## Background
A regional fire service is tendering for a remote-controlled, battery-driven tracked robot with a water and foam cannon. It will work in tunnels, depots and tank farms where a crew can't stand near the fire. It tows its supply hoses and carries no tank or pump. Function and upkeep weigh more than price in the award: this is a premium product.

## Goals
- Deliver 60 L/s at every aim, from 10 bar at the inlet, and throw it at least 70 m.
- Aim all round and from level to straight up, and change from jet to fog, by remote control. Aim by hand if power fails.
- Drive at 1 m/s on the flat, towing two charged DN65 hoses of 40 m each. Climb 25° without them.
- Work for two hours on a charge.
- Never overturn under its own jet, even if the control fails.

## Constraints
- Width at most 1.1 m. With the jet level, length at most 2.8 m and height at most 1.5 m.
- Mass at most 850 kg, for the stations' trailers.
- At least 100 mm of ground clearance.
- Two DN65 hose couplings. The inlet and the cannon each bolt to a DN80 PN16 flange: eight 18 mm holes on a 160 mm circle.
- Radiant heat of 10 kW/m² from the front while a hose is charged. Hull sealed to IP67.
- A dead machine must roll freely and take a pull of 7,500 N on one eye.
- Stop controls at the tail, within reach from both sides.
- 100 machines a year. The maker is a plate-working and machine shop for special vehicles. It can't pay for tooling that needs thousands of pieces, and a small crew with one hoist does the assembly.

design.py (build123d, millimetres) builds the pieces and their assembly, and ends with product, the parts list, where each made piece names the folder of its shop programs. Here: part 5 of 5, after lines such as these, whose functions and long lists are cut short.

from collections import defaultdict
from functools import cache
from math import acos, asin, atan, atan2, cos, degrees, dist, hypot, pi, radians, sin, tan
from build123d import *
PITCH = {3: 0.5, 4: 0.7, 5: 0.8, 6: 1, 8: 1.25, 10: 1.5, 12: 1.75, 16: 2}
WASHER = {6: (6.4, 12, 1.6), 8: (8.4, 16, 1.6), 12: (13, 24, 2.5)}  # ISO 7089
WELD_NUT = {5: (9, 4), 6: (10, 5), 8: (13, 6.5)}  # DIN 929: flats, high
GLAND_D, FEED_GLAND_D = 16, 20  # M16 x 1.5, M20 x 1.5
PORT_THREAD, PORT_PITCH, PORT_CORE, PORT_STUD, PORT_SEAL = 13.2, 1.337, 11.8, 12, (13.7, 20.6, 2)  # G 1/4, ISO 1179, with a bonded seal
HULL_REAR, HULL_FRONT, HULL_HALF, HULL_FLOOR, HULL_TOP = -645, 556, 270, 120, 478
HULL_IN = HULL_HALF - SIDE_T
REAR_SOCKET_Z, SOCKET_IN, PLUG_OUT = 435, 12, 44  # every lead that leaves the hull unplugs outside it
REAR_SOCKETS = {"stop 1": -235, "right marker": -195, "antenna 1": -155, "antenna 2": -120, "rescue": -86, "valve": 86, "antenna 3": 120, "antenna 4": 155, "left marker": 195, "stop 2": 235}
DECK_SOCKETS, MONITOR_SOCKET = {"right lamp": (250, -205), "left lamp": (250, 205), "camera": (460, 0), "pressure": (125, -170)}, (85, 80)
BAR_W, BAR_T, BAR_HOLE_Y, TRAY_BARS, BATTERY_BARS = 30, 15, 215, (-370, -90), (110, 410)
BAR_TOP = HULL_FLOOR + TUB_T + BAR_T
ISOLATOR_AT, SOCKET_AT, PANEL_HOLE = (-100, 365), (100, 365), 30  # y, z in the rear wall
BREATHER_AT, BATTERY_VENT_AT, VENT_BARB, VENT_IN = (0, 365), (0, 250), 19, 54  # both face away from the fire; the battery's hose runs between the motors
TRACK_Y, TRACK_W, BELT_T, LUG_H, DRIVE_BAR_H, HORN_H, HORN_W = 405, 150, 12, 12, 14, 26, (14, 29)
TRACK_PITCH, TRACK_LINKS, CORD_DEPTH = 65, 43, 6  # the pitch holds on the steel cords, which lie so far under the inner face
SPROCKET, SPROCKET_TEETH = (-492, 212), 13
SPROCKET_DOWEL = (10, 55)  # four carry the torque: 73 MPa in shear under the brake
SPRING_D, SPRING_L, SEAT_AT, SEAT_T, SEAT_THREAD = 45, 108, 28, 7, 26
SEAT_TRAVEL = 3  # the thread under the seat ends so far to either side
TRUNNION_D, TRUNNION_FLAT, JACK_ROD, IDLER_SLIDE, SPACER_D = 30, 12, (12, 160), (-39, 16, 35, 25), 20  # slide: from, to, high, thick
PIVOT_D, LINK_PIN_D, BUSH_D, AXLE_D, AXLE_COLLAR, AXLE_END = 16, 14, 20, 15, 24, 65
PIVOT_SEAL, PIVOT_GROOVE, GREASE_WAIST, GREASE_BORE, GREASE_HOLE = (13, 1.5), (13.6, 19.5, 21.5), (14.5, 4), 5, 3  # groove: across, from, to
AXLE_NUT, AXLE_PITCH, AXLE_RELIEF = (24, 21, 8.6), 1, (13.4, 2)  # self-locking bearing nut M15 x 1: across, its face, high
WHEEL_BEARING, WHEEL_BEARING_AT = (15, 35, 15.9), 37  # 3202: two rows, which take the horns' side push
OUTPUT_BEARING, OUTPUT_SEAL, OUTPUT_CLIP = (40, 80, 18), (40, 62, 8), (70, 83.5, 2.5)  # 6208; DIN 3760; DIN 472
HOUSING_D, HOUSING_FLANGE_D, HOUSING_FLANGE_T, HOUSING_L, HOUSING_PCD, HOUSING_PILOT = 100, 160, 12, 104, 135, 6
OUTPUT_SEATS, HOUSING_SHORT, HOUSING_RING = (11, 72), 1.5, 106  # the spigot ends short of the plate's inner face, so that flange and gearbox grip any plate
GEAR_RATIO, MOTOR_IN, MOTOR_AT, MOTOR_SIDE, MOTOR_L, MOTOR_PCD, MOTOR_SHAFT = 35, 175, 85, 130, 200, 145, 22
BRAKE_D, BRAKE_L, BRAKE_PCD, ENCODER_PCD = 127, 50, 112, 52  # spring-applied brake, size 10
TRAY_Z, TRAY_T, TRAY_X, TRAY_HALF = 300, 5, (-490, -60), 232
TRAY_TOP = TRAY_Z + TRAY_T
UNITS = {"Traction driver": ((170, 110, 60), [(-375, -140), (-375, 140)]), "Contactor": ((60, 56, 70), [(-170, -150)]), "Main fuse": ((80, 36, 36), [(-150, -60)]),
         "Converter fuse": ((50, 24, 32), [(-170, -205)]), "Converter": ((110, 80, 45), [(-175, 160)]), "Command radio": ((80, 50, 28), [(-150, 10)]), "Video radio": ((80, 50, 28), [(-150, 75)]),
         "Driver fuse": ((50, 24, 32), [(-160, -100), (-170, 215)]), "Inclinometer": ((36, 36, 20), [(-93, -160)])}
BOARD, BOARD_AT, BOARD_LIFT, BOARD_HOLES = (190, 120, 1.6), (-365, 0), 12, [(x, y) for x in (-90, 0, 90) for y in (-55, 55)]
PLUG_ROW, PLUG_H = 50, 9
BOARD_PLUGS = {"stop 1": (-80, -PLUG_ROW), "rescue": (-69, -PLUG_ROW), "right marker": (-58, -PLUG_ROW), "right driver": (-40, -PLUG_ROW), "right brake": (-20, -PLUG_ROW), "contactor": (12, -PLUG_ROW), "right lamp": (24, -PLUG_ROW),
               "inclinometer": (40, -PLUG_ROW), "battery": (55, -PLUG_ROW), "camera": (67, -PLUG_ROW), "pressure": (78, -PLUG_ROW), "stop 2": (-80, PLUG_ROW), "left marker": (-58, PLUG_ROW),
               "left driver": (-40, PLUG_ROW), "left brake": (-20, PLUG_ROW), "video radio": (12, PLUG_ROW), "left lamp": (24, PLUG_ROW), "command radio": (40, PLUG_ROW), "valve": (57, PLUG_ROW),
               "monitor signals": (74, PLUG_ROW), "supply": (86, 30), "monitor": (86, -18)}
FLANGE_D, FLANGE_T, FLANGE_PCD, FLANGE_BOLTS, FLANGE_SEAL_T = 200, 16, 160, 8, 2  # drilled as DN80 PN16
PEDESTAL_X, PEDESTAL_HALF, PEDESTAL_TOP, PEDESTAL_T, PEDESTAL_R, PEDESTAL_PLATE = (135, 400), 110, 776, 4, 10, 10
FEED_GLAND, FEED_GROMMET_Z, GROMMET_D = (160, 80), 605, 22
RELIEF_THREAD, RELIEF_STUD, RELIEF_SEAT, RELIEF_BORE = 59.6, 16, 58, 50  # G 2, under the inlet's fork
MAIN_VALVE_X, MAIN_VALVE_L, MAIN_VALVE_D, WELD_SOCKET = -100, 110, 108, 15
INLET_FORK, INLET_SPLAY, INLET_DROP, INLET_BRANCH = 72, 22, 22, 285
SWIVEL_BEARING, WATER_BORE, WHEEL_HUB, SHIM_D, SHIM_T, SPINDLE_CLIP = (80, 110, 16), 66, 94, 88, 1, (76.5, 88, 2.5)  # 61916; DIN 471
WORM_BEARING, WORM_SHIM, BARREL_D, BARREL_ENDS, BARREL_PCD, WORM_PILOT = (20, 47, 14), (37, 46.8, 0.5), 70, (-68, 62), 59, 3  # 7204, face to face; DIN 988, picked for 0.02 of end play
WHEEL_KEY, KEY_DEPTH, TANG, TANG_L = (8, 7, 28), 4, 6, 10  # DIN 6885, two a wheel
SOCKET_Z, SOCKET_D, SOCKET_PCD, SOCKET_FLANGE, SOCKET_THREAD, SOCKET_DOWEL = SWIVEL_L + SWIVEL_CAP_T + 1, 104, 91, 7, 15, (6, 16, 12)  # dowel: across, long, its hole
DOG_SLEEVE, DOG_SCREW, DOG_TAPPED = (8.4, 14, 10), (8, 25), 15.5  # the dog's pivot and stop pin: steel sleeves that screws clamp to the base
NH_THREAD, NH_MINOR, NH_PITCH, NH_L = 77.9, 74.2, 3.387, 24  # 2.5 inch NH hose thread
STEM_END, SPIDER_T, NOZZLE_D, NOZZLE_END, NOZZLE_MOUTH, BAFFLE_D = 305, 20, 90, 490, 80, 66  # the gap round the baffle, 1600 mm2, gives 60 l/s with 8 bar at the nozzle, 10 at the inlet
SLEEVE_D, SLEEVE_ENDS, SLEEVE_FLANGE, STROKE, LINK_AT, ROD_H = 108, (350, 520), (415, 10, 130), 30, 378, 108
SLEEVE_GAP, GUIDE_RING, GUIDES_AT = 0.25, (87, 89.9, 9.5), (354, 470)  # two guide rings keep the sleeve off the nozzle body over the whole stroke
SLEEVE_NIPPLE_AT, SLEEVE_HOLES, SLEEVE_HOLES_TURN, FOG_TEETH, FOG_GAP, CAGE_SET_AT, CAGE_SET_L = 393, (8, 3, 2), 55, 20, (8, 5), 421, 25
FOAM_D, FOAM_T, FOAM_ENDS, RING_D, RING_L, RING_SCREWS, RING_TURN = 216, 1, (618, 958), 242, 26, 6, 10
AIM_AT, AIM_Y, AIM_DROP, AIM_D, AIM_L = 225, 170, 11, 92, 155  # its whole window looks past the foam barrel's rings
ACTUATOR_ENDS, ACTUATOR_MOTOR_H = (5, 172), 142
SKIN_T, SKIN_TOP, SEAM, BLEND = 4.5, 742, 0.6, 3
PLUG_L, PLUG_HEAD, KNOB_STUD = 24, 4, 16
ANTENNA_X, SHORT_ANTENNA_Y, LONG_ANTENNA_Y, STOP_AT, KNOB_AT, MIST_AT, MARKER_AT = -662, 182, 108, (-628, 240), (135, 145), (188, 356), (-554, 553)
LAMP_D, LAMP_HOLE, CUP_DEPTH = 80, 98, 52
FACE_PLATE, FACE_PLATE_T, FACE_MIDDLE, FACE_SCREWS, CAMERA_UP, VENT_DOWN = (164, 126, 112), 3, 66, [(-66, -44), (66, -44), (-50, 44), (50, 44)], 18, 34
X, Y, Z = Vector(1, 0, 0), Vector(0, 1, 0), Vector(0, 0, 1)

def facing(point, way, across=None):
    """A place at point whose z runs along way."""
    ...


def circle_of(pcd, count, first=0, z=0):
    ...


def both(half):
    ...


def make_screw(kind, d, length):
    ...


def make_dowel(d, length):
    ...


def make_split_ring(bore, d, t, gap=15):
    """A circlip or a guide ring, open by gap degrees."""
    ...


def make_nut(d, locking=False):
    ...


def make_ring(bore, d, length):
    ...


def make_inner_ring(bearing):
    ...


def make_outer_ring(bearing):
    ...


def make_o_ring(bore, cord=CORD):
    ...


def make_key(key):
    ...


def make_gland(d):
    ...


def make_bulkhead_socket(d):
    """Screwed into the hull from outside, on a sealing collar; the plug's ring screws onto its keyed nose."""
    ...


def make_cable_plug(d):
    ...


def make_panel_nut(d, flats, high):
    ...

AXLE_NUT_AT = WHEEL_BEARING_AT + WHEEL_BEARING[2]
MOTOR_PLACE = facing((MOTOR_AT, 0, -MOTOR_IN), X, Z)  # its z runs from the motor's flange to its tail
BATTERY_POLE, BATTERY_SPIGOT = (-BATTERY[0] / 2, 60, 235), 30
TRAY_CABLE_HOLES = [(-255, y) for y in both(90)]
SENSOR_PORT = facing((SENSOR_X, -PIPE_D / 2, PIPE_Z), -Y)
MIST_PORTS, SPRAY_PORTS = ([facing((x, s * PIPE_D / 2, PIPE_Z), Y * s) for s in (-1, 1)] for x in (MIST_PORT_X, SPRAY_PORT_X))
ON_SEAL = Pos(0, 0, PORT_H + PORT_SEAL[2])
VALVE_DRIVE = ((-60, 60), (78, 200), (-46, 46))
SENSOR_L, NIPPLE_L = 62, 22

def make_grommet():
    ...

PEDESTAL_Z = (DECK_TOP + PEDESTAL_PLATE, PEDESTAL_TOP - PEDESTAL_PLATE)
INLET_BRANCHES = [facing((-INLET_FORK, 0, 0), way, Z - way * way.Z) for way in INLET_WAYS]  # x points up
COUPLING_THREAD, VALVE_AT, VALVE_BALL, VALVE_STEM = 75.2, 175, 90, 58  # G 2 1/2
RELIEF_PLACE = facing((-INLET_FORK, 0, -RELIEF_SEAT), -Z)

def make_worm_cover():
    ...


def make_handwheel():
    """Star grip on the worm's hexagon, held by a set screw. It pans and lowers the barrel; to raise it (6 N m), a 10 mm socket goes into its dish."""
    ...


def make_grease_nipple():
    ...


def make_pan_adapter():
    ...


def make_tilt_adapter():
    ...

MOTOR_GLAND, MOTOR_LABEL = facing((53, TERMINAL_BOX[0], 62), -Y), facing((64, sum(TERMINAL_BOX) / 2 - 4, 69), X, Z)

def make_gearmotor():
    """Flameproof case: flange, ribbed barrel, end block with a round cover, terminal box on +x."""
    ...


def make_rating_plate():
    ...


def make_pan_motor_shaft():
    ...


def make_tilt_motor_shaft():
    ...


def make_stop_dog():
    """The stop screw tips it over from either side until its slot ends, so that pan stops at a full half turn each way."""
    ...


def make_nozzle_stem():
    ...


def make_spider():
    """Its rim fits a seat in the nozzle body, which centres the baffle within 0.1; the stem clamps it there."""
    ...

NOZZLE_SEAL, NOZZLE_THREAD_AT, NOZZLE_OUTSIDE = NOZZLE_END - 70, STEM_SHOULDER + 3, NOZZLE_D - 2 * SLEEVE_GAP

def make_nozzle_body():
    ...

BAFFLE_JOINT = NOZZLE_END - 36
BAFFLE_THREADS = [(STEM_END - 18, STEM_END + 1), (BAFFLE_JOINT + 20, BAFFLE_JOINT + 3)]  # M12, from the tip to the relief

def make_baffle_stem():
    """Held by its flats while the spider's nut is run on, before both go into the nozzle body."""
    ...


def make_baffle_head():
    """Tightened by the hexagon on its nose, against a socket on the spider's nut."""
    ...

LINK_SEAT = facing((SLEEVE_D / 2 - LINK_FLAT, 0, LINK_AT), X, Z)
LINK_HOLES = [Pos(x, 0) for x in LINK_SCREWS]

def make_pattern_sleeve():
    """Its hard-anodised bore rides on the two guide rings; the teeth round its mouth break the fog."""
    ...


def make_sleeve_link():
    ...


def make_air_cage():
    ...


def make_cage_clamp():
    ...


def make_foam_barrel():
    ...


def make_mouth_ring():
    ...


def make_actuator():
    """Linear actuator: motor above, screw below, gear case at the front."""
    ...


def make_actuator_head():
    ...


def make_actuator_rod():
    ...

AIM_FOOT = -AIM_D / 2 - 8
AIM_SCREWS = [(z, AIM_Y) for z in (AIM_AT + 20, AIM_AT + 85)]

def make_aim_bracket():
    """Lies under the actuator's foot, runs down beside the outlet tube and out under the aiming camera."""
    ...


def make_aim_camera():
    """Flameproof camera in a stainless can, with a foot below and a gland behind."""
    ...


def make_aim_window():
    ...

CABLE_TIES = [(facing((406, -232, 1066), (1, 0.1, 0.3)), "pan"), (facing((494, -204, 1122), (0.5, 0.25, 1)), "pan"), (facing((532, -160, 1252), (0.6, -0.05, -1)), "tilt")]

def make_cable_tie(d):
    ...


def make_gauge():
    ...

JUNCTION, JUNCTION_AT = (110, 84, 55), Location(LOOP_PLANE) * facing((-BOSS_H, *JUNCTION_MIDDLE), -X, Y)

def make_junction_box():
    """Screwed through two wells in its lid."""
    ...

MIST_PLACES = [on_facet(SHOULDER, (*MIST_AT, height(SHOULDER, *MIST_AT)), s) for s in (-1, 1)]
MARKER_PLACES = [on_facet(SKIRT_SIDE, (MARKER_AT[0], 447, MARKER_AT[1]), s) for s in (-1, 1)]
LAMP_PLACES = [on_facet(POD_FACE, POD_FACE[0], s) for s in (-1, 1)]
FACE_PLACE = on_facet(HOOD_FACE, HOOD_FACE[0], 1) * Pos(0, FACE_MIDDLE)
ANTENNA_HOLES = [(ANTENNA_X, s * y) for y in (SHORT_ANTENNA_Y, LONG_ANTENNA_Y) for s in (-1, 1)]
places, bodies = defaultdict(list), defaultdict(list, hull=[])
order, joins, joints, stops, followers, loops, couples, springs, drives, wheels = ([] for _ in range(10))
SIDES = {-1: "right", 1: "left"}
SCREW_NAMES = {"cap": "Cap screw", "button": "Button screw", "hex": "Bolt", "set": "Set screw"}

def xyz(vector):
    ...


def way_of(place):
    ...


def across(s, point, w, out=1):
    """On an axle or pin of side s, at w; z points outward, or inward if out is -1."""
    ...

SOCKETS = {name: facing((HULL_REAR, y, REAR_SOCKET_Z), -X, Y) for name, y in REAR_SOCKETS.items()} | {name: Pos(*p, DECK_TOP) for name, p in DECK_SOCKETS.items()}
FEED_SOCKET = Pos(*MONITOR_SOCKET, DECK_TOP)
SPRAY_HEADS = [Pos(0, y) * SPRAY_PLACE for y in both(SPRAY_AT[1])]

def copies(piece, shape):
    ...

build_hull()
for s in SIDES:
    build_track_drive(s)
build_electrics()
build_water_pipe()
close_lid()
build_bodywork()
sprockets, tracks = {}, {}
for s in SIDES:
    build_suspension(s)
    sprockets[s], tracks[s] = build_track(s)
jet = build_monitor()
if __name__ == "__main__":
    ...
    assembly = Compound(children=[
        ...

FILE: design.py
        *copies("Grease nipple", make_grease_nipple()),  # Grease nipple
        *copies("Stop dog", make_stop_dog()),  # Stop dog
        *copies("Dog sleeve", make_ring(*DOG_SLEEVE)),  # Dog sleeve
        *copies("Worm cover", make_worm_cover()),  # Worm cover
        *copies("Handwheel", make_handwheel()),  # Handwheel
        *copies("Pan adapter", make_pan_adapter()),  # Pan adapter
        *copies("Tilt adapter", make_tilt_adapter()),  # Tilt adapter
        *copies("Pan gearmotor", make_gearmotor()),  # Pan gearmotor
        *copies("Pan motor shaft", make_pan_motor_shaft()),  # Pan motor shaft
        *copies("Tilt gearmotor", make_gearmotor()),  # Tilt gearmotor
        *copies("Tilt motor shaft", make_tilt_motor_shaft()),  # Tilt motor shaft
        *copies("Rating plate", make_rating_plate()),  # Rating plate
        *copies("Pressure gauge", make_gauge()),  # Pressure gauge
        *copies("Junction box", make_junction_box()),  # Junction box
        *copies("Nozzle stem", make_nozzle_stem()),  # Nozzle stem
        *copies("Nozzle body", make_nozzle_body()),  # Nozzle body
        *copies("Spider", make_spider()),  # Spider
        *copies("Baffle stem", make_baffle_stem()),  # Baffle stem
        *copies("Baffle head", make_baffle_head()),  # Baffle head
        *copies("Pattern sleeve", make_pattern_sleeve()),  # Pattern sleeve
        *copies("Guide ring", make_split_ring(*GUIDE_RING, gap=4)),  # Guide ring
        *copies("Sleeve link", make_sleeve_link()),  # Sleeve link
        *copies("Air cage", make_air_cage()),  # Air cage
        *copies("Cage clamp", make_cage_clamp()),  # Cage clamp
        *copies("Foam barrel", make_foam_barrel()),  # Foam barrel
        *copies("Mouth ring", make_mouth_ring()),  # Mouth ring
        *copies("Actuator", make_actuator()),  # Actuator
        *copies("Actuator head", make_actuator_head()),  # Actuator head
        *copies("Actuator rod", make_actuator_rod()),  # Actuator rod
        *copies("Aim bracket", make_aim_bracket()),  # Aim bracket
        *copies("Aiming camera", make_aim_camera()),  # Aiming camera
        *copies("Aiming camera window", make_aim_window()),  # Aiming camera window
        *copies("Bearing 3202 inner ring", make_inner_ring(WHEEL_BEARING)),  # Bearing 3202 inner ring
        *copies("Bearing 3202 outer ring", make_outer_ring(WHEEL_BEARING)),  # Bearing 3202 outer ring
        *copies("Bearing 7204 inner ring", make_inner_ring(WORM_BEARING)),  # Bearing 7204 inner ring
        *copies("Bearing 7204 outer ring", make_outer_ring(WORM_BEARING)),  # Bearing 7204 outer ring
        *copies("Bearing 6208 inner ring", make_inner_ring(OUTPUT_BEARING)),  # Bearing 6208 inner ring
        *copies("Bearing 6208 outer ring", make_outer_ring(OUTPUT_BEARING)),  # Bearing 6208 outer ring
        *copies("Bearing 61916 inner ring", make_inner_ring(SWIVEL_BEARING)),  # Bearing 61916 inner ring
        *copies("Bearing 61916 outer ring", make_outer_ring(SWIVEL_BEARING)),  # Bearing 61916 outer ring
        *copies("Key 8x7x28", make_key(WHEEL_KEY)),  # Key 8x7x28
        *copies("Dowel 6x16", make_dowel(*SOCKET_DOWEL[:2])),  # Dowel 6x16
        *copies("Dowel 10x55", make_dowel(*SPROCKET_DOWEL)),  # Dowel 10x55
        *copies("Shaft circlip 80", make_split_ring(*SPINDLE_CLIP)),  # Shaft circlip 80
        *copies("Bore circlip 80", make_split_ring(*OUTPUT_CLIP)),  # Bore circlip 80
        *copies("O-ring 13x1.5", make_o_ring(*PIVOT_SEAL)),  # O-ring 13x1.5
        *copies("O-ring 72x3", make_o_ring(72)),  # O-ring 72x3
        *copies("O-ring 74x3", make_o_ring(74)),  # O-ring 74x3
        *copies("O-ring 84x3", make_o_ring(84)),  # O-ring 84x3
        *copies("O-ring 106x3", make_o_ring(HOUSING_RING)),  # O-ring 106x3
        *copies("Cable gland", make_gland(FEED_GLAND_D)),  # Cable gland
        *copies("Brass gland", make_gland(GLAND_D)),  # Brass gland
        *copies("Grommet", make_grommet()),  # Grommet
        *copies("Cable tie", make_cable_tie(8)),  # Cable tie
        *copies("Bulkhead socket", make_bulkhead_socket(GLAND_D)),  # Bulkhead socket
        *copies("Cable plug", make_cable_plug(GLAND_D)),  # Cable plug
        *copies("Monitor socket", make_bulkhead_socket(FEED_GLAND_D)),  # Monitor socket
        *copies("Monitor plug", make_cable_plug(FEED_GLAND_D)),  # Monitor plug
        *copies("Standoff M3x12", make_ring(3, 4.2, BOARD_LIFT)),  # Standoff M3x12
        *copies("Washer M6", make_ring(*WASHER[6])),  # Washer M6
        *copies("Washer M8", make_ring(*WASHER[8])),  # Washer M8
        *copies("Washer M12", make_ring(*WASHER[12])),  # Washer M12
        *copies("Lock nut M5", make_nut(5, True)),  # Lock nut M5
        *copies("Lock nut M8", make_nut(8, True)),  # Lock nut M8
        *copies("Weld nut M5", make_panel_nut(5, *WELD_NUT[5])),  # Weld nut M5
        *copies("Weld nut M6", make_panel_nut(6, *WELD_NUT[6])),  # Weld nut M6
        *copies("Weld nut M8", make_panel_nut(8, *WELD_NUT[8])),  # Weld nut M8
        *copies("Lock nut M12", make_nut(12, True)),  # Lock nut M12
        *copies("Panel nut M16", make_panel_nut(16, 20, 5)),  # Panel nut M16
        *copies("Panel nut M22", make_panel_nut(22, 27, 6)),  # Panel nut M22
        *copies("Panel nut M30", make_panel_nut(30, 38, 7)),  # Panel nut M30
        *copies("Panel nut M40", make_panel_nut(40, 46, 7)),  # Panel nut M40
        *copies("Button screw M5x16", make_screw("button", 5, 16)),  # Button screw M5x16
        *copies("Button screw M5x25", make_screw("button", 5, 25)),  # Button screw M5x25
        *copies("Button screw M6x16", make_screw("button", 6, 16)),  # Button screw M6x16
        *copies("Button screw M8x16", make_screw("button", 8, 16)),  # Button screw M8x16
        *copies("Button screw M8x20", make_screw("button", 8, 20)),  # Button screw M8x20
        *copies("Button screw M8x25", make_screw("button", 8, 25)),  # Button screw M8x25
        *copies("Button screw M8x35", make_screw("button", 8, 35)),  # Button screw M8x35
        *copies("Button screw M8x90", make_screw("button", 8, 90)),  # Button screw M8x90
        *copies("Cap screw M3x8", make_screw("cap", 3, 8)),  # Cap screw M3x8
        *copies("Cap screw M4x8", make_screw("cap", 4, 8)),  # Cap screw M4x8
        *copies("Cap screw M4x12", make_screw("cap", 4, 12)),  # Cap screw M4x12
        *copies("Cap screw M5x10", make_screw("cap", 5, 10)),  # Cap screw M5x10
        *copies("Cap screw M5x16", make_screw("cap", 5, 16)),  # Cap screw M5x16
        *copies("Cap screw M5x20", make_screw("cap", 5, 20)),  # Cap screw M5x20
        *copies("Cap screw M6x12", make_screw("cap", 6, 12)),  # Cap screw M6x12
        *copies("Cap screw M6x16", make_screw("cap", 6, 16)),  # Cap screw M6x16
        *copies("Cap screw M6x20", make_screw("cap", 6, 20)),  # Cap screw M6x20
        *copies("Cap screw M6x25", make_screw("cap", 6, 25)),  # Cap screw M6x25
        *copies("Cap screw M6x60", make_screw("cap", 6, 60)),  # Cap screw M6x60
        *copies("Cap screw M8x16", make_screw("cap", 8, 16)),  # Cap screw M8x16
        *copies("Cap screw M8x25", make_screw("cap", 8, 25)),  # Cap screw M8x25
        *copies("Cap screw M10x10", make_screw("cap", 10, 10)),  # Cap screw M10x10
        *copies("Cap screw M10x20", make_screw("cap", 10, 20)),  # Cap screw M10x20
        *copies("Cap screw M10x40", make_screw("cap", 10, 40)),  # Cap screw M10x40
        *copies("Cap screw M12x25", make_screw("cap", 12, 25)),  # Cap screw M12x25
        *copies("Cap screw M12x30", make_screw("cap", 12, 30)),  # Cap screw M12x30
        *copies("Cap screw M12x90", make_screw("cap", 12, 90)),  # Cap screw M12x90
        *copies("Bolt M6x25", make_screw("hex", 6, 25)),  # Bolt M6x25
        *copies("Bolt M16x35", make_screw("hex", 16, 35)),  # Bolt M16x35
        *copies("Set screw M5x8", make_screw("set", 5, 8)),  # Set screw M5x8
        *copies("Set screw M6x25", make_screw("set", 6, CAGE_SET_L)),  # Set screw M6x25
    ])

    STEEL, STRONG, SHAFT, STAINLESS, RACE = "mild steel S235", "structural steel S355", "steel C45", "stainless steel 304", "bearing steel 100Cr6"
    ALLOY, CASTING, HARD_STAINLESS = "aluminium 6061-T6", "aluminium A356", "stainless steel 420"
    SKIN = "PC V0"
    BLACK, RED, WHITE, SILVER, DARK = "#202124 paint", "#d3262b paint", "#f2f4f6 paint", "#e4e2e8 paint", "#3b3e46 paint"
    ANODISED = "#3b3e46 anodised aluminium"
    MOTOR, GEARBOX = "brushless motor 48 V 3 kW 3000 rpm, with Hall sensors", "right-angle planetary gearbox, size 142, 35:1, splined hollow output"
    PAN_MOTOR, TILT_MOTOR = (f"flameproof geared motor 24 V 70 W {rpm} rpm with multi-turn absolute CANopen encoder and slotted shaft" for rpm in (176, 73))
    ACTUATOR, DAMPER = "linear actuator 24 V 20 W, 500 N, stroke 30, with end switches and overload cut-out", "oil damper, 168 between PTFE-lined eyes, with bump stop"
    BREECHING = "two-way breeching inlet DN80 to 2 x DN65, with ball valves and a G 2 relief port"
    MAIN_VALVE = "butterfly valve DN80 PN16 with weld ends and a modulating CANopen actuator 24 V 40 W, 50 N m, which shuts when its supply fails"
    HEADLAMP, MARKER = "LED work lamp 24 V 18 W", "LED marker lamp 24 V 1 W in a grommet"
    CAMERA, AIM_CAMERA = "bulkhead camera 24 V 3 W, IP67", "flameproof camera 24 V 4 W, IP68"

    def made(material, finish, folder=None, **more):
        return {"folder": folder, "material": material, "finish": finish, **more}

    def bought(name, finish, grams, material=STEEL, **more):
        return {"bought": name, "finish": finish, "grams": grams, "material": material, **more}

    def thread(male, d, pitch, start, end):
        return {"male": male, "d": d, "pitch": pitch, "from": xyz(start), "to": xyz(end)}

    def tapped(d, depth, mouths, pitch=None):
        return [thread(False, d, pitch or PITCH[d], at.position, at.position - way_of(at) * depth) for at in mouths]

    def stud(d, pitch, length):
        return [thread(True, d, pitch, (0, 0, 0), (0, 0, -length))]

    def panel_nut(d, high):
        return bought(f"lock nut M{d} x 1.5", "brass", d / 2, "brass C360", threads=[thread(False, d, 1.5, (0, 0, 0), (0, 0, high))])

    def bulkhead(name, d, grams):
        return bought(name, "chrome", grams, "brass C360", threads=stud(d, 1.5, SOCKET_IN) + [thread(True, d, 1, (0, 0, 16), (0, 0, 4))])

    def ring_plug(name, d, grams):
        return bought(name, "chrome", grams, "zinc", threads=[thread(False, d, 1, (0, 0, 6), (0, 0, 16))])

    def weld_nut(d, grams):
        return bought(f"weld nut DIN 929 M{d}", BLACK, grams, threads=[thread(False, d, PITCH[d], (0, 0, 0), (0, 0, WELD_NUT[d][1]))])

    GEARBOX_THREADS = tapped(10, 18, circle_of(HOUSING_PCD, 6)) + tapped(8, 16, [MOTOR_PLACE * p for p in circle_of(MOTOR_PCD, 4, 45)])
    pieces = {
        "Hull tub": made(STEEL, BLACK),
        "Hull side": made(STEEL, BLACK),
        "Hull rim": made(STEEL, BLACK),
        "Bow plate": made(STEEL, BLACK),
        "Floor bar": made(STEEL, BLACK, threads=tapped(10, BAR_T, [Pos(0, y, BAR_T) for y in both(BAR_HOLE_Y)])),
        "Frame post": made(STEEL, BLACK),
        "Tow eye": made(STEEL, BLACK),
        "Apron": made(STEEL, BLACK),
        "Bumper": made(STEEL, BLACK),
        "Bumper bar": made(STEEL, BLACK),
        "Bumper plate": made(STEEL, BLACK),
        "Spray bracket": made(STEEL, BLACK),
        "Rear guard": made(STEEL, BLACK),
        "Hull gasket": made("rubber EPDM", "black rubber"),  # 40 Shore A
        "Gasket sleeve": bought("spacer sleeve 8.4 x 12 x 4", "stainless steel", 2, STAINLESS),
        "Lid": made("aluminium 5052-H32", BLACK),
        "Deck": made(STEEL, BLACK),
        "Track": bought(f"rubber track {TRACK_W} x {TRACK_PITCH} x {TRACK_LINKS}, steel cord, flame-retardant", "#3a3a3c rubber", 21000, "rubber CR"),
        "Side plate": made(STRONG, BLACK),
        "Arm plate": made(STRONG, BLACK),
        "Rocker plate": made(STRONG, BLACK),
        "Roller beam": made(STRONG, BLACK),
        "Frame spacer": made(STEEL, "blackened steel"),
        "Pivot pin": made(HARD_STAINLESS, "stainless steel"),
        "Strut pin": made(HARD_STAINLESS, "stainless steel"),
        "Grease bolt": bought("greaseable bolt M8 x 20, drilled through, with a nipple DIN 71412", "stainless steel", 14, STAINLESS, threads=stud(8, PITCH[8], 20)),
        "Link pin": made(HARD_STAINLESS, "stainless steel"),
        "Tension block": made(SHAFT, "zinc steel"),
        "Idler slide": made(STEEL, "zinc steel"),
        "Idler sleeve": made(SHAFT, "blackened steel"),
        "Jack rod": {"bought": "ROD M{}x{}".format(*JACK_ROD), "finish": "stainless steel"},
        "Pivot bush": made("phosphor bronze", "bronze"),
        "Axle": made("alloy steel 42CrMo4", "zinc steel", threads=[thread(True, AXLE_D, AXLE_PITCH, (0, 0, s * AXLE_END), (0, 0, s * AXLE_NUT_AT)) for s in (-1, 1)]),
        "Axle spacer": made(STEEL, "blackened steel"),
        "Bearing nut M15": bought("self-locking slotted nut GUK M15 x 1", "zinc steel", 14, SHAFT, threads=[thread(False, AXLE_D, AXLE_PITCH, (0, 0, 0), (0, 0, AXLE_NUT[2]))]),
        "Road wheel": made(ALLOY, BLACK),
        "Roller": made(ALLOY, BLACK),
        "Idler": made(ALLOY, BLACK),
        "Hub cap": made(ALLOY, BLACK),
        "Damper": bought(DAMPER, "blackened steel", 330),
        "Damper rod": bought(DAMPER, "chrome", 190, threads=[thread(True, SEAT_THREAD, 1.5, (0, 0, SEAT_AT - SEAT_TRAVEL), (0, 0, SEAT_AT + SEAT_T + SEAT_TRAVEL))]),
        "Spring": made("spring steel", "dark grey paint"),
        "End spring": made("spring steel", "dark grey paint"),
        "Spring seat": made(ALLOY, "#26272a anodised aluminium", threads=[thread(False, SEAT_THREAD, 1.5, (0, 0, 0), (0, 0, SEAT_T))]),
        "Sprocket": made(STRONG, BLACK),
        "Sprocket cheek": made(STRONG, BLACK),
        "Sprocket hub": made(SHAFT, "blackened steel"),
        "Sprocket cap": made(ALLOY, BLACK),
        "End washer": made(STEEL, "zinc steel"),
        "Output housing": made(STEEL, BLACK),
        "Output shaft": made("alloy steel 42CrMo4", "steel"),
        "Shaft seal": bought("double-lip shaft seal 40 x 62 x 8", "black rubber", 25, "rubber NBR"),
        "Gearbox": bought(GEARBOX, "dark grey paint", 21000, threads=GEARBOX_THREADS),
        "Gearbox output": bought(GEARBOX, "steel", 2300),
        "Gearbox input": bought(GEARBOX, "steel", 900),
        "Motor stator": bought(MOTOR, BLACK, 10500, threads=tapped(6, 12, circle_of(BRAKE_PCD, 3, 0, MOTOR_L))),
        "Motor rotor": bought(MOTOR, "steel", 4300),
        "Motor brake": bought("spring-applied brake size 10, 24 V 30 W, 23 N m", "zinc steel", 2700, threads=tapped(4, 10, circle_of(ENCODER_PCD, 2, 0, BRAKE_L))),
        "Motor encoder": bought("magnetic encoder 5 V, 1024 lines", "black plastic", 90, "PBT-GF30"),
        "Battery": bought("LiFePO4 battery 51.2 V 160 Ah in a sealed steel case with a vent spigot, with protection board and thermistor", "#27408b paint", 84000),
        "Tray": made("aluminium 5052-H32", "aluminium"),
        "Tray post": made(ALLOY, "aluminium", threads=stud(10, PITCH[10], 13)),
        "Traction driver": bought("brushless motor driver 48 V 80 A, 160 A peak, CAN", "aluminium", 1700, ALLOY),
        "Contactor": bought("sealed contactor 200 A, coil 24 V 2 W, with precharge resistor", "black plastic", 450, "PBT-GF30"),
        "Main fuse": bought("fuse 200 A 80 V in a holder", "black plastic", 160, "PBT-GF30"),
        "Converter fuse": bought("fuse 20 A 80 V in a holder", "black plastic", 50, "PBT-GF30"),
        "Driver fuse": bought("slow fuse 100 A 80 V in a holder", "black plastic", 70, "PBT-GF30"),
        "Inclinometer": bought("two-axis inclinometer 24 V 1 W, CANopen", "black plastic", 60, "PBT-GF30"),
        "Converter": bought("DC converter 48 V to 24 V 30 A, current-limited", "aluminium", 750, ALLOY),
        "Command radio": bought("command radio 433 MHz, 24 V 3 W", "aluminium", 150, ALLOY),
        "Video radio": bought("video radio, two channels, 24 V 8 W", "aluminium", 170, ALLOY),
        "Control board": made("FR4", "green plastic"),
        "Isolator": bought("battery isolator switch 60 V 275 A", "red plastic", 260, "PA6-GF30", threads=stud(PANEL_HOLE, 1.5, 22)),
        "Charge socket": bought("charging socket 60 V 40 A with cap", "black plastic", 110, "PA6-GF30", threads=stud(PANEL_HOLE, 1.5, 22)),
        "Breather": bought("membrane breather M30, IP68, with a relief valve at 40 mbar", "#26272a anodised aluminium", 70, ALLOY, threads=stud(PANEL_HOLE, 1.5, 22)),
        "Battery vent": bought("degassing valve M30, IP68, with membrane, flame screen, hose barb 19 and clips", "#26272a anodised aluminium", 90, ALLOY, threads=stud(PANEL_HOLE, 1.5, 22)),
        "Water pipe": made(STAINLESS, "stainless steel"),
        "Inlet pipe": made(STAINLESS, "stainless steel"),
        "Port boss": made(STAINLESS, "stainless steel"),
        "Bonded seal": bought("bonded sealing washer G 1/4, stainless with an NBR lip", "stainless steel", 2, STAINLESS),
        "Main valve": bought(MAIN_VALVE, "stainless steel", 6400, STAINLESS),
        "Main valve disc": bought(MAIN_VALVE, "stainless steel", 480, STAINLESS),
        "Pressure sensor": bought("pressure transmitter 0 to 16 bar, 24 V, 4 to 20 mA, G 1/4", "stainless steel", 80, STAINLESS, threads=stud(PORT_THREAD, PORT_PITCH, PORT_STUD)),
        "Monitor flange": made(STAINLESS, RED, "pipe_flange"),
        "Inlet flange": made(STAINLESS, BLACK, "pipe_flange"),
        "Flange gasket": made("rubber EPDM", "#8a1c18 rubber"),
        "Pipe saddle": made(STAINLESS, "stainless steel"),
        "Pedestal wall": made(STEEL, WHITE),
        "Pedestal back": made(STEEL, WHITE),
        "Pedestal top": made(STEEL, WHITE),
        "Pedestal foot": made(STEEL, WHITE),
        "Breeching": bought(BREECHING, "#2c2d31 paint", 7500, "aluminium A356", threads=tapped(COUPLING_THREAD, 22, [b * Pos(0, 0, INLET_BRANCH) for b in INLET_BRANCHES], 2.309)
                            + tapped(RELIEF_THREAD, RELIEF_STUD + 2, [RELIEF_PLACE], 2.309)),
        "Valve lever": bought(BREECHING, "chrome", 900, STAINLESS),
        "Relief valve": bought("intake relief valve G 2, set to 10.5 bar, 30 l/s", "#2c2d31 paint", 1400, ALLOY, threads=stud(RELIEF_THREAD, 2.309, RELIEF_STUD)),
        "Hose coupling": bought("fire hose coupling DN65, with a 2.5 inch pipe thread", "aluminium", 520, ALLOY, threads=stud(COUPLING_THREAD, 2.309, 20)),
        "Hose nipple": bought("quick hose coupling G 1/4 with strainer", "brass", 40, "brass CW617N", threads=stud(PORT_THREAD, PORT_PITCH, PORT_STUD)),
        "Mist head": bought("cooling mist nozzle, M16 bulkhead", "stainless steel", 55, STAINLESS, threads=stud(16, 1.5, 14)),
        "Spray head": bought("water curtain nozzle, 140 by 30 degrees, 10 l/min, M16 bulkhead", "stainless steel", 55, STAINLESS, threads=stud(16, 1.5, 14)),
        "Red shell": made(SKIN, "#ee2424 paint"),
        "White nose": made(SKIN, WHITE),
        "Stowage well": made(SKIN, "black plastic"),
        "Rear bow": made(STEEL, BLACK),
        "Front bow": made(STEEL, BLACK),
        "Nose stay": made(STEEL, BLACK),
        "Hood stay": made(STEEL, BLACK),
        "Shell knob": made(ALLOY, "#ee2424 paint", threads=stud(8, PITCH[8], KNOB_STUD)),
        "Handrail": made(STEEL, SILVER),
        "Rail post": made(STEEL, SILVER),
        "Rail plug": made(STEEL, SILVER),
        "Rail cap": made(STEEL, SILVER),
        "Face plate": made("aluminium 5052-H32", "#c4c7cc paint"),
        "Lamp cup": made("PA12", WHITE),
        "Headlamp": bought(HEADLAMP, "#85888c paint", 320, "aluminium A380", threads=stud(8, 1.25, 14)),
        "Headlamp lens": bought(HEADLAMP, "#15171a plastic", 12, "glass"),
        "Marker lamp": bought(MARKER, "#c9403c plastic", 45, "rubber EPDM"),
        "Marker lamp lens": bought(MARKER, "#55585c plastic", 6, "PC"),
        "Drive camera": bought(CAMERA, "#d5d7da paint", 210, ALLOY, threads=stud(40, 1.5, 18)),
        "Drive camera lens": bought(CAMERA, "#15171a plastic", 12, "glass"),
        "Short antenna": bought("rod antenna 433 MHz on a spring foot", "black plastic", 160, "PA6-GF30", threads=stud(16, 1.5, 24)),
        "Long antenna": bought("rod antenna 1.4 GHz on a spring foot", "#2b2c30 plastic", 120, "PA6-GF30", threads=stud(16, 1.5, 24)),
        "Stop button": bought("emergency stop switch 22 mm, two positively opening contacts, 24 V 6 A, IP67", "red plastic", 60, "PA6", threads=stud(22, 1.5, 20)),
        "Monitor base": made(CASTING, RED),
        "Waterway": made(CASTING, RED),
        "Outlet elbow": made(CASTING, RED),
        "Gear housing": made(CASTING, RED),
        "Swivel cap": made(ALLOY, RED),
        "Pan spindle": made(STAINLESS, "stainless steel", "spindle"),
        "Tilt spindle": made(STAINLESS, "stainless steel", "spindle"),
        "Wheel shim": made(STAINLESS, "stainless steel"),
        "Worm wheel": made("phosphor bronze", "bronze"),
        "Worm": made(HARD_STAINLESS, "stainless steel"),
        "Worm seal": bought("shaft seal 12 x 22 x 7", "black rubber", 4, "rubber NBR"),
        "Worm shim": bought("shim ring DIN 988 37 x 47, 0.1 to 1 thick as measured", "steel", 3),
        "Water seal": bought("rotary pressure seal 75 x 85 x 6 with a PTFE lip, 25 bar", "black rubber", 10, "rubber NBR"),
        "Grease nipple": bought("grease nipple DIN 71412 M6", "stainless steel", 3, STAINLESS, threads=stud(6, PITCH[6], 5.5)),
        "Stop dog": made(STRONG, "zinc steel"),
        "Dog sleeve": bought("spacer sleeve 8.4 x 14 x 10", "stainless steel", 8, STAINLESS),
        "Worm cover": made(ALLOY, "#77797c paint"),
        "Handwheel": bought("star grip 63, hexagon bore 10", "black plastic", 60, "PA6-GF30", threads=tapped(5, 8, [facing((13, 0, 6), X)])),
        "Pan adapter": made(ALLOY, BLACK),
        "Tilt adapter": made(ALLOY, BLACK),
        "Pan gearmotor": bought(PAN_MOTOR, RED, 3300, "aluminium A356", threads=tapped(GLAND_D, 9, [MOTOR_GLAND], 1.5)),
        "Pan motor shaft": bought(PAN_MOTOR, "steel", 150),
        "Tilt gearmotor": bought(TILT_MOTOR, RED, 3500, "aluminium A356", threads=tapped(GLAND_D, 9, [MOTOR_GLAND], 1.5)),
        "Tilt motor shaft": bought(TILT_MOTOR, "steel", 250),
        "Rating plate": made(STAINLESS, "stainless steel"),
        "Pressure gauge": bought("pressure gauge 63 mm, 25 bar, G 1/4", "stainless steel", 190, STAINLESS, threads=stud(PORT_THREAD, PORT_PITCH, 10)),
        "Junction box": bought("junction box IP67 with terminals and glands", "#dcdce4 paint", 480, "aluminium A380"),
        "Nozzle stem": made(ALLOY, ANODISED, threads=[thread(True, NH_THREAD, NH_PITCH, (0, 0, STEM_END), (0, 0, STEM_END - NH_L))]),
        "Nozzle body": made(ALLOY, ANODISED, threads=[thread(False, NH_THREAD, NH_PITCH, (0, 0, NOZZLE_THREAD_AT), (0, 0, STEM_END))]),
        "Spider": made(ALLOY, ANODISED),
        "Baffle stem": made(ALLOY, ANODISED, threads=[thread(True, 12, PITCH[12], (0, 0, tip), (0, 0, end)) for tip, end in BAFFLE_THREADS]),
        "Baffle head": made(ALLOY, ANODISED, threads=tapped(12, 24, [facing((0, 0, BAFFLE_JOINT), -Z)])),
        "Pattern sleeve": made(ALLOY, ANODISED, threads=tapped(5, 6, [LINK_SEAT * p for p in LINK_HOLES])),
        "Guide ring": bought("split guide ring 9.5 x 1.5 for a bore of 90, carbon-filled PTFE", "black plastic", 8, "PTFE", flexible=True),
        "Sleeve link": made(STAINLESS, "stainless steel"),
        "Air cage": made(CASTING, DARK),
        "Cage clamp": made(ALLOY, RED),
        "Foam barrel": made(STAINLESS, "chrome"),
        "Mouth ring": made(ALLOY, DARK),
        "Actuator": bought(ACTUATOR, RED, 1900, "aluminium A356"),
        "Actuator head": bought(ACTUATOR, DARK, 380, ALLOY),
        "Actuator rod": bought(ACTUATOR, DARK, 290, STAINLESS),
        "Aim bracket": made(STAINLESS, "stainless steel"),
        "Aiming camera": bought(AIM_CAMERA, "stainless steel", 1600, STAINLESS, threads=tapped(6, 10, [facing((AIM_FOOT, 0, z - AIM_AT), -X) for z, _ in AIM_SCREWS])),
        "Aiming camera window": bought(AIM_CAMERA, "#303236 plastic", 70, "glass"),
        "Bearing 3202 inner ring": bought("double-row angular-contact ball bearing 3202-2RS C3, 15 x 35 x 15.9", "steel", 22, RACE),
        "Bearing 3202 outer ring": bought("double-row angular-contact ball bearing 3202-2RS C3, 15 x 35 x 15.9", "steel", 44, RACE),
        "Bearing 7204 inner ring": bought("angular-contact ball bearing 7204 B, 20 x 47 x 14", "steel", 40, RACE),
        "Bearing 7204 outer ring": bought("angular-contact ball bearing 7204 B, 20 x 47 x 14", "steel", 70, RACE),
        "Bearing 6208 inner ring": bought("ball bearing 6208-2RS, 40 x 80 x 18", "steel", 130, RACE),
        "Bearing 6208 outer ring": bought("ball bearing 6208-2RS, 40 x 80 x 18", "steel", 240, RACE),
        "Bearing 61916 inner ring": bought("ball bearing 61916-2RS, 80 x 110 x 16", "steel", 140, RACE),
        "Bearing 61916 outer ring": bought("ball bearing 61916-2RS, 80 x 110 x 16", "steel", 240, RACE),
        "Key 8x7x28": bought("parallel key DIN 6885 A 8 x 7 x 28", "steel", 11, SHAFT),
        "Dowel 6x16": {"bought": "ISO2338 6x16"},
        "Dowel 10x55": {"bought": "ISO2338 10x55"},
        "Shaft circlip 80": bought("circlip DIN 471 80 x 2.5", "blackened steel", 27, "spring steel", flexible=True),
        "Bore circlip 80": bought("circlip DIN 472 80 x 2.5", "blackened steel", 22, "spring steel", flexible=True),
        "O-ring 13x1.5": {"bought": "ORING 13x1.5"},
        "O-ring 72x3": {"bought": "ORING 72x3"},
        "O-ring 74x3": {"bought": "ORING 74x3"},
        "O-ring 84x3": {"bought": "ORING 84x3"},
        "O-ring 106x3": {"bought": "ORING 106x3"},
        "Cable gland": bought("cable gland M20 x 1.5, IP68, for cables of 10 to 14", "black plastic", 12, "PA6", threads=stud(FEED_GLAND_D, 1.5, 8)),
        "Brass gland": {"bought": "GLAND M16", "finish": "brass"},
        "Grommet": bought("cable grommet 14 x 22 for 4 mm sheet", "black rubber", 3, "rubber EPDM"),
        "Cable tie": bought("cable tie 4.8 wide", "#d5d7da plastic", 1, "PA6"),
        "Bulkhead socket": bulkhead("keyed bulkhead socket M16, IP68, 10 A, with pins or a coaxial contact as its lead asks", GLAND_D, 25),
        "Cable plug": ring_plug("keyed cable plug M16, IP68", GLAND_D, 20),
        "Monitor socket": bulkhead("keyed bulkhead socket M20, IP68, 6 x 15 A, 4 signal pins and a coaxial contact", FEED_GLAND_D, 45),
        "Monitor plug": ring_plug("keyed cable plug M20, IP68", FEED_GLAND_D, 35),
        "Standoff M3x12": {"bought": "STANDOFF M3x12"},
        "Washer M6": {"bought": "ISO7089 M6", "finish": "stainless steel"},
        "Washer M8": {"bought": "ISO7089 M8"},
        "Washer M12": {"bought": "ISO7089 M12", "finish": "stainless steel"},
        "Lock nut M5": {"bought": "ISO7040 M5", "finish": "stainless steel"},
        "Lock nut M8": {"bought": "ISO7040 M8"},
        "Weld nut M5": weld_nut(5, 2),
        "Weld nut M6": weld_nut(6, 2),
        "Weld nut M8": weld_nut(8, 5),
        "Lock nut M12": {"bought": "ISO7040 M12", "finish": "stainless steel"},
        "Panel nut M16": panel_nut(16, 5),
        "Panel nut M22": panel_nut(22, 6),
        "Panel nut M30": panel_nut(30, 7),
        "Panel nut M40": panel_nut(40, 7),
    }
    for piece, entry in pieces.items():
        if "folder" in entry:
            entry["folder"] = entry["folder"] or piece.lower().replace(" ", "_")
    for kind, standard in (("cap", "ISO4762"), ("button", "ISO7380"), ("hex", "ISO4017"), ("set", "ISO4026")):
        pieces.update({piece: {"bought": f"{standard} {piece.split()[-1]}", "finish": "stainless steel"} for piece in places if piece.startswith(SCREW_NAMES[kind] + " M")})
    couples += [{"follows": body, "drive": f"{SIDES[s]} track", "between": [disc, sprockets[s]], "belt": tracks[s]} for s, body, disc in wheels]

    def cable(d, *points, finish="black rubber", body="hull"):
        """A cable through points; a body's name among them holds for the points after it. A point with a way is (point, way)."""
        stops_on = []
        for point in points:
            if isinstance(point, str):
                body = point
            else:
                stops_on.append((body, *map(Vector, point)) if len(point) == 2 else (body, Vector(point), None))
        legs = [(b[1] - a[1]).normalized() for a, b in zip(stops_on, stops_on[1:])]
        ways = [way or (before + after).normalized() for (_, _, way), before, after in zip(stops_on, legs[:1] + legs, legs + legs[-1:])]
        cables.append({"d": d, "finish": finish, "through": [[on, xyz(point), xyz(way)] for (on, point, _), way in zip(stops_on, ways)]})

    def leaves(place):
        return place.position, way_of(place)

    def enters(place):
        return place.position, -way_of(place)

    def plug_on(name):
        return Pos(*BOARD_AT, TRAY_Z + BOARD_LIFT + BOARD[2] + PLUG_H) * Pos(*BOARD_PLUGS[name])

    def terminal(name, end, y=0, copy=0, z=20):
        """On the front (end 1) or rear (-1) face of a unit on the tray."""
        (length, _, _), spots = UNITS[name]
        return facing((spots[copy][0] + end * length / 2, spots[copy][1] + y, TRAY_TOP + z), X * end)

    def post(name, end, copy=0):
        (length, _, high), spots = UNITS[name]
        return Pos(spots[copy][0] + end * length / 4, spots[copy][1], TRAY_TOP + high + 10)

    def to_socket(place, aside=0):
        """Onto a bulkhead socket's pins, inside the hull."""
        return enters(place * facing((0, aside, -SOCKET_IN), -Z))

    def from_plug(place):
        return leaves(place * Pos(0, 0, PLUG_OUT))

    def out_behind(name):
        """From a plug on the rear wall, and up under the shell."""
        return from_plug(SOCKETS[name]), ((HULL_REAR - PLUG_OUT - 22, REAR_SOCKETS[name], REAR_SOCKET_Z + 25), Z)

    # Supply rails
    #   51.2 V, 200 A, 35 mm2: battery - main fuse - isolator - contactor. Nothing is above 60 V, and both poles are kept off the hull.
    #   51.2 V, 16 mm2: contactor - a 100 A fuse - each traction driver (80 A, 160 A peak) - three single phase cores and a Hall lead to its motor; the encoder has its own lead.
    #   51.2 V, 15 A: isolator - 20 A fuse beside the contactor - converter. The charging socket lies on the battery's own protection board.
    #   24 V, 30 A: converter - control board. A 10 A fuse feeds the logic and, each by a fast fuse of its own, command radio, video radio, inclinometer, lamps, drive camera,
    #     pressure sensor, the monitor's encoders and camera, and each stop channel: a short in an outside lead takes out that lead alone.
    #   Stop: each button has two contacts, in two channels with a lead and a socket each, on opposite sides. The controller compares them, and doesn't restart if one stayed closed.
    #     Either channel drops one of two relays in series, which feed the monitor's motors and the main valve; the valve so shuts.
    #     Channel 1 feeds the contactor's coil and both brakes through a third relay, whose coil is on channel 2. The controller cuts the brakes by that relay and by a transistor,
    #     and reads both back before each start. A 33 V clamp ends their current, so that they hold within 0.06 s.
    #   24 V from outside, in place of the rescue socket's bridging plug, lifts both brakes and nothing else, so that a dead robot can be towed.
    #   Pan and tilt motor (4 A, held to 8.5 A by bridges that sense it) and the actuator (1 A) share the monitor cable to the junction box with a CAN pair, its supply and a coax.
    #   CAN 1 stays in the hull: drivers, battery, inclinometer. CAN 2 has a transceiver that bears 60 V: main valve, and the multi-turn absolute encoders of pan and tilt,
    #     which also count what the handwheels do with the power off. If CAN 2 fails, the two relays drop and the valve shuts, and the robot still drives.
    #   The pressure sensor is a 4 to 20 mA loop on the board. Each camera's coax runs to its own input of the video radio.
    cables, LIVE, COAX, HOSE = [], "red rubber", "grey rubber", "#30343c rubber"
    poles = {s: facing((sum(BATTERY_BARS) / 2 + BATTERY_POLE[0] - 14, s * BATTERY_POLE[1], BAR_TOP + BATTERY_POLE[2]), -X) for s in SIDES}
    battery_face = lambda y, z: facing((sum(BATTERY_BARS) / 2 + BATTERY_POLE[0], y, z), -X)
    isolator = lambda y, z: facing((HULL_REAR + 58, ISOLATOR_AT[0] + y, ISOLATOR_AT[1] + z), X)
    cable(11, leaves(poles[-1]), (-80, -60, 400), enters(post("Main fuse", 1)), finish=LIVE)
    cable(11, leaves(post("Main fuse", -1)), ((-230, -72, 410), -X), (-480, -92, 400), enters(isolator(6, -3)), finish=LIVE)
    cable(11, leaves(isolator(-6, -3)), (-480, -135, 415), ((-240, -150, 438), X), enters(post("Contactor", -1)), finish=LIVE)
    cable(5, leaves(post("Contactor", -1)), (-192, -180, 405), enters(post("Converter fuse", -1)), finish=LIVE)
    cable(5, leaves(post("Converter fuse", 1)), (-125, -185, 400), (-100, -60, 415), (-180, 120, 405), (-262, 175, 365), enters(terminal("Converter", -1, 25)), finish=LIVE)
    cable(5, leaves(poles[1]), (-40, 120, 360), enters(terminal("Converter", 1, 0)))
    cable(8, leaves(terminal("Converter", -1, -25)), (-255, 110, 355), (-270, 50, 365), enters(plug_on("supply")))
    cable(10, leaves(facing((HULL_REAR + 40, *SOCKET_AT), X)), (-480, 130, 405), (-100, 140, 405), enters(battery_face(140, 390)))
    cable(4, leaves(plug_on("battery")), (-280, -35, 375), (-60, -20, 375), enters(battery_face(-10, 375)))
    cable(4, leaves(plug_on("contactor")), (-320, -65, 385), (-260, -150, 385), enters(terminal("Contactor", -1, 0, z=45)))
    cable(8, leaves(post("Contactor", 1)), ((-151, -125, 410), Y), enters(post("Driver fuse", 1)), finish=LIVE)
    cable(8, leaves(post("Driver fuse", -1)), (-198, -112, 388), (-232, -160, 368), enters(terminal("Traction driver", 1, -40, 0, 35)), finish=LIVE)
    cable(8, leaves(post("Contactor", 1)), ((-156, -105, 428), Y), ((-157, 165, 428), Y), enters(post("Driver fuse", 1, 1)), finish=LIVE)
    cable(8, leaves(post("Driver fuse", -1, 1)), (-212, 205, 385), enters(terminal("Traction driver", 1, 30, 1, 40)), finish=LIVE)
    cable(4, leaves(plug_on("inclinometer")), (-290, -58, 400), (-125, -110, 405), enters(Pos(*UNITS["Inclinometer"][1][0], TRAY_TOP + UNITS["Inclinometer"][0][2])))
    cable(8, leaves(poles[1]), (-80, 20, 392), (-215, -100, 375), enters(terminal("Traction driver", 1, 15, 0, 40)))
    cable(8, leaves(poles[1]), (-80, 95, 385), (-220, 135, 372), enters(terminal("Traction driver", 1, 0, 1, 40)))
    for name, corner in (("Command radio", (-250, 25, 372)), ("Video radio", (-260, 68, 385))):
        cable(4, leaves(plug_on(name.lower())), corner, enters(terminal(name, -1, 0, z=14)))
    for name, s in (("stop 1", -1), ("stop 2", 1)):
        near, far = (facing((STOP_AT[0] + dx, y, SKIN_TOP - 55), -Z) for dx, y in ((-5, s * STOP_AT[1]), (5, -s * STOP_AT[1])))
        cable(5, leaves(plug_on(name)), (-460, s * 110, 395), (-540, s * 205, 425), to_socket(SOCKETS[name]))
        cable(5, *out_behind(name), (-680, s * 238, 590), enters(near))
        cable(5, leaves(near), *[((STOP_AT[0] + s * 25, s * y, 655), Y * -s) for y in (170, -170)], enters(far))
    cable(5, leaves(plug_on("rescue")), (-455, -60, 405), ((-550, -84, 433), -X), to_socket(SOCKETS["rescue"]))
    cable(25, leaves(battery_face(*BATTERY_VENT_AT) * Pos(0, 0, BATTERY_SPIGOT)), enters(facing((HULL_REAR + VENT_IN, *BATTERY_VENT_AT), X)), finish=HOSE)
    cable(6, leaves(plug_on("valve")), ((-370, 66, 410), -X), to_socket(SOCKETS["valve"]))
    cable(6, *out_behind("valve"), (-700, 128, 505), ((-640, 140, 520), X), enters(facing((MAIN_VALVE_X + VALVE_DRIVE[0][0], 140, 520), -X)))
    cable(4, leaves(plug_on("pressure")), (-240, -85, 440), ((0, -140, 455), X), ((85, -168, 455), X), to_socket(SOCKETS["pressure"]))
    cable(4, from_plug(SOCKETS["pressure"]), (112, -176, 584), (94, -174, 570), enters(SENSOR_PORT * ON_SEAL * Pos(0, 0, SENSOR_L)))
    antennas = (("Command radio", -1, "antenna 1", 0), ("Command radio", 1, "antenna 4", 1), ("Video radio", -1, "antenna 2", 2), ("Video radio", 1, "antenna 3", 3))
    for radio, s, name, hole in antennas:
        start = terminal(radio, 1, s * 12, z=14)
        cable(5, leaves(start), ((-70, start.position.Y, 360), Z), ((-130, start.position.Y, 445), -X), ((-500, REAR_SOCKETS[name], 440), -X), to_socket(SOCKETS[name]), finish=COAX)
        cable(5, *out_behind(name), ((HULL_REAR - 55, REAR_SOCKETS[name], 600), Z), enters(facing((*ANTENNA_HOLES[hole], SKIN_TOP - 24), -Z)), finish=COAX)
    for k, (s, side) in enumerate(SIDES.items()):
        motor, hole = across(s, SPROCKET, HULL_IN - TRACK_Y) * MOTOR_PLACE, TRAY_CABLE_HOLES[k]
        for phase in (-10, 0, 10):
            cable(8, leaves(terminal("Traction driver", 1, phase - s * 38, k, 34)), enters(Pos(hole[0], hole[1] + phase, SPROCKET[1] + 84)), finish="orange rubber")
        cable(4, leaves(terminal("Traction driver", 1, -s * 46, k, 16)), enters(Pos(hole[0] - 14, hole[1], SPROCKET[1] + 84)))
        brake, encoder = (motor * Pos(0, 0, MOTOR_L + z) for z in (BRAKE_L - 18, BRAKE_L + 28))
        cable(4, (brake.position + Z * BRAKE_D / 2, Z), (-140, s * 95, 290), (-60, s * 105, 285), (-38, s * 105, 310), (-80, s * 105, 350), (-360, s * 62, 372), enters(plug_on(f"{side} brake")))
        cable(4, leaves(encoder), (-60, s * 170, 250), (-35, s * 200, 305), (-100, s * 200, 375), (-450, s * 190, 385), (-490, s * 170, 355), enters(terminal("Traction driver", -1, s * 25, k)))
        cable(4, leaves(plug_on(f"{side} driver")), (-440, s * 62, 362), (-490, s * 95, 345), enters(terminal("Traction driver", -1, -s * 25, k)))
        cable(5, leaves(plug_on(f"{side} marker")), (-428, s * 110, 390), (-520, s * 180, 420), to_socket(SOCKETS[f"{side} marker"]))
        cable(5, *out_behind(f"{side} marker"), (-680, s * 285, 530), (-600, s * 350, 550), enters(MARKER_PLACES[k] * facing((0, 0, -22), -Z)))
        lamp = SOCKETS[f"{side} lamp"]
        cable(5, leaves(plug_on(f"{side} lamp")), (-280, s * 90, 430), ((0, s * 190, 452), X), ((210, lamp.position.Y, 450), X), to_socket(lamp))
        cable(5, from_plug(lamp), (262, s * 240, 572), (330, s * 330, 585), enters(LAMP_PLACES[k] * facing((0, -24, 4 - CUP_DEPTH), -Z)))
        cable(10, leaves(MIST_PORTS[k] * ON_SEAL * Pos(0, 0, NIPPLE_L)), (-200, s * 240, 555), (-60, s * 325, 565), (150, s * 335, 590), enters(MIST_PLACES[k] * facing((0, 0, -24), -Z)), finish=HOSE)
        cable(10, leaves(SPRAY_PORTS[k] * ON_SEAL * Pos(0, 0, NIPPLE_L)), (-245, s * 245, 535), ((-80, s * 295, 528), X), ((170, s * 292, 526), X), (400, s * 205, 522), ((530, s * 160, 522), X),
              ((571, s * 160, 480), -Z), ((571, s * 160, 446), -Z), (594, s * 130, 408), enters(SPRAY_HEADS[k] * facing((0, 0, -24), -Z)), finish=HOSE)
    cable(4, leaves(plug_on("camera")), (-250, -45, 430), ((0, -96, 452), X), ((385, -96, 450), X), (450, -40, 452), to_socket(SOCKETS["camera"], -3))
    cable(4, leaves(terminal("Video radio", -1, -14, z=14)), ((-225, 55, 360), Z), ((-160, -10, 456), X), ((0, -86, 456), X), ((382, -86, 454), X), (444, -32, 456), to_socket(SOCKETS["camera"], 3), finish=COAX)
    cable(7, from_plug(SOCKETS["camera"]), (456, 0, 605), enters(FACE_PLACE * facing((0, CAMERA_UP, FACE_PLATE_T - 70), -Z)))
    cable(10, leaves(plug_on("monitor")), ((-215, 15, 420), X), ((40, MONITOR_SOCKET[1], 448), X), to_socket(FEED_SOCKET))
    cable(4, leaves(plug_on("monitor signals")), (-270, 45, 400), ((-200, 30, 432), X), ((40, MONITOR_SOCKET[1] - 7, 448), X), to_socket(FEED_SOCKET, -7))
    cable(4, leaves(terminal("Video radio", -1, 14, z=14)), ((-222, 95, 360), Z), ((-160, 100, 448), X), ((40, MONITOR_SOCKET[1] + 7, 448), X), to_socket(FEED_SOCKET, 7), finish=COAX)

    # The monitor's cables hang in free loops, which give the slack for pan and tilt; half a turn takes 750 of the feed's 950.
    box = lambda y, z: JUNCTION_AT * facing((y, z, 22), X if abs(y) > 50 and y > 0 else -X if abs(y) > 50 else Y * (1 if z > 0 else -1))
    side, top = JUNCTION[0] / 2, JUNCTION[1] / 2
    glands = [place * Pos(0, 0, 25) for place in places["Brass gland"]]
    cable(13, from_plug(FEED_SOCKET), ((PEDESTAL_X[0] + PEDESTAL_T / 2, FEED_GLAND[1], FEED_GROMMET_Z), X), ((185, FEED_GLAND[1], 655), Z), ((*FEED_GLAND, PEDESTAL_Z[1] - 4), Z), ((*FEED_GLAND, PEDESTAL_TOP + 30), Z))
    cable(13, ((*FEED_GLAND, PEDESTAL_TOP + 30), Z), (138, 118, 860), (98, 190, 892), (84, 204, 965), (98, 128, 1015), "pan", (112, 30, 1028), (63, -100, 1080), (-15, -130, 1140), (50, -130, 1205), (125, -110, 1185), enters(box(-25, -top)))
    cable(9, leaves(box(-side, 22)), (122, -168, 1095), (112, -168, 1058), enters(glands[0]), body="pan")
    cable(10, leaves(box(-side, -25)), (140, -185, 1120), (170, -229, 1065), (280, -242, 1043), (406, -249, 1055), (468, -216, 1088), (533, -174, 1110), (600, -142, 1050), (555, -152, 980),
          enters(glands[1]), body="pan")
    low, middle, high = (leaves(place) for place, _ in CABLE_TIES)
    cable(8, leaves(box(-side, 0)), (160, -194, 1090), (280, -226, 1055), low, middle, (495, -186, 1192), (440, -164, 1250), "tilt", (480, -162, 1290), high, (556, -168, 1192),
          enters(jet * facing((-AIM_DROP, AIM_Y, AIM_AT - 26), -Z)), body="pan")
    cable(9, leaves(box(side, 20)), (190, 45, 1075), (300, 75, 1060), (385, 55, 1005), (490, 60, 990), (590, 72, 1050), "tilt", (600, 80, 1140), (560, 88, 1270),
          enters(jet * facing((ROD_H + 30, -33, ACTUATOR_ENDS[1] - 28), -Y)), body="pan")

    product = {
        "name": "Tracked firefighting robot",
        "yearly": 100,
        "pieces": pieces,
        "bodies": dict(bodies),
        "joins": joins,
        "joints": joints,
        "stops": stops,
        "followers": followers,
        "loops": loops,
        "couples": couples,
        "springs": springs,
        "drives": drives,
        "rolls": {"along": [1, 0, 0], "wheels": [[f"{SIDES[s]} track", sprockets[s]] for s in SIDES]},
        "tools": [{"on": "Mouth ring-1", "at": xyz((jet * Pos(0, 0, FOAM_ENDS[1])).position), "payload_kg": 2}],  # water in the barrel
        "cables": cables,
        "order": order,
        "show": [{"move": {"roll": 600}, "seconds": 1.5}, {"move": {"pan": -70, "tilt": 30}, "seconds": 1.5}, {"move": {"main valve": 90, "pattern": -STROKE}, "seconds": 0.6},
                 {"move": {"pan": 110, "tilt": 60}, "seconds": 2}, {"move": {"pan": 0, "tilt": 0, "pattern": 0, "main valve": 0}, "seconds": 1.5}],
        # Dowel holes are reamed through the bolted-up pieces, which are then marked and kept as a set.
        "tolerances": {"together": [["Sprocket hub", "Sprocket"], ["Sprocket hub", "Sprocket cheek"], ["Sprocket", "Sprocket cheek"],
                                    ["Monitor base", "Pan spindle"], ["Outlet elbow", "Tilt spindle"], ["Outlet elbow", "Nozzle stem"]]},
        "spec": {"grams": 750000, "size": [None, 960, 1518], "volts": 51.2, "watts": 3600, "run_hours": 2,  # mean draw; 7 kW on the steepest slope
                 "mates": [["Inlet flange-1", f"PCD {FLANGE_PCD}"], ["Monitor flange-1", f"PCD {FLANGE_PCD}"]],
                 "flows": [{"of": "water", "bar": 10, "in": xyz((places["Hose coupling"][0] * Pos(0, 0, 70)).position), "out": xyz((jet * Pos(22, 0, NOZZLE_END - 40)).position),
                            "open": {"right valve": 0, "left valve": 90, "main valve": 90}, "shut": {"right valve": hand, "left valve": 90, "main valve": main}, "bore": 20}
                           for hand, main in ((90, 90), (0, 0))],  # the bore is that of each of three ways through the spider; they add up to 58
                 "loads": [{"on": "Nozzle body-1", "newtons": 2400, "way": xyz(-way_of(jet)), "at": xyz((jet * Pos(0, 0, NOZZLE_END)).position)},  # recoil of 60 l/s
                           {"on": "Tow eye-1", "newtons": 7500, "way": [1, 0, 0]}, *[{"in": f"{piece}-1", "bar": 10} for piece in ("Water pipe", "Waterway", "Outlet elbow")]]},
    }
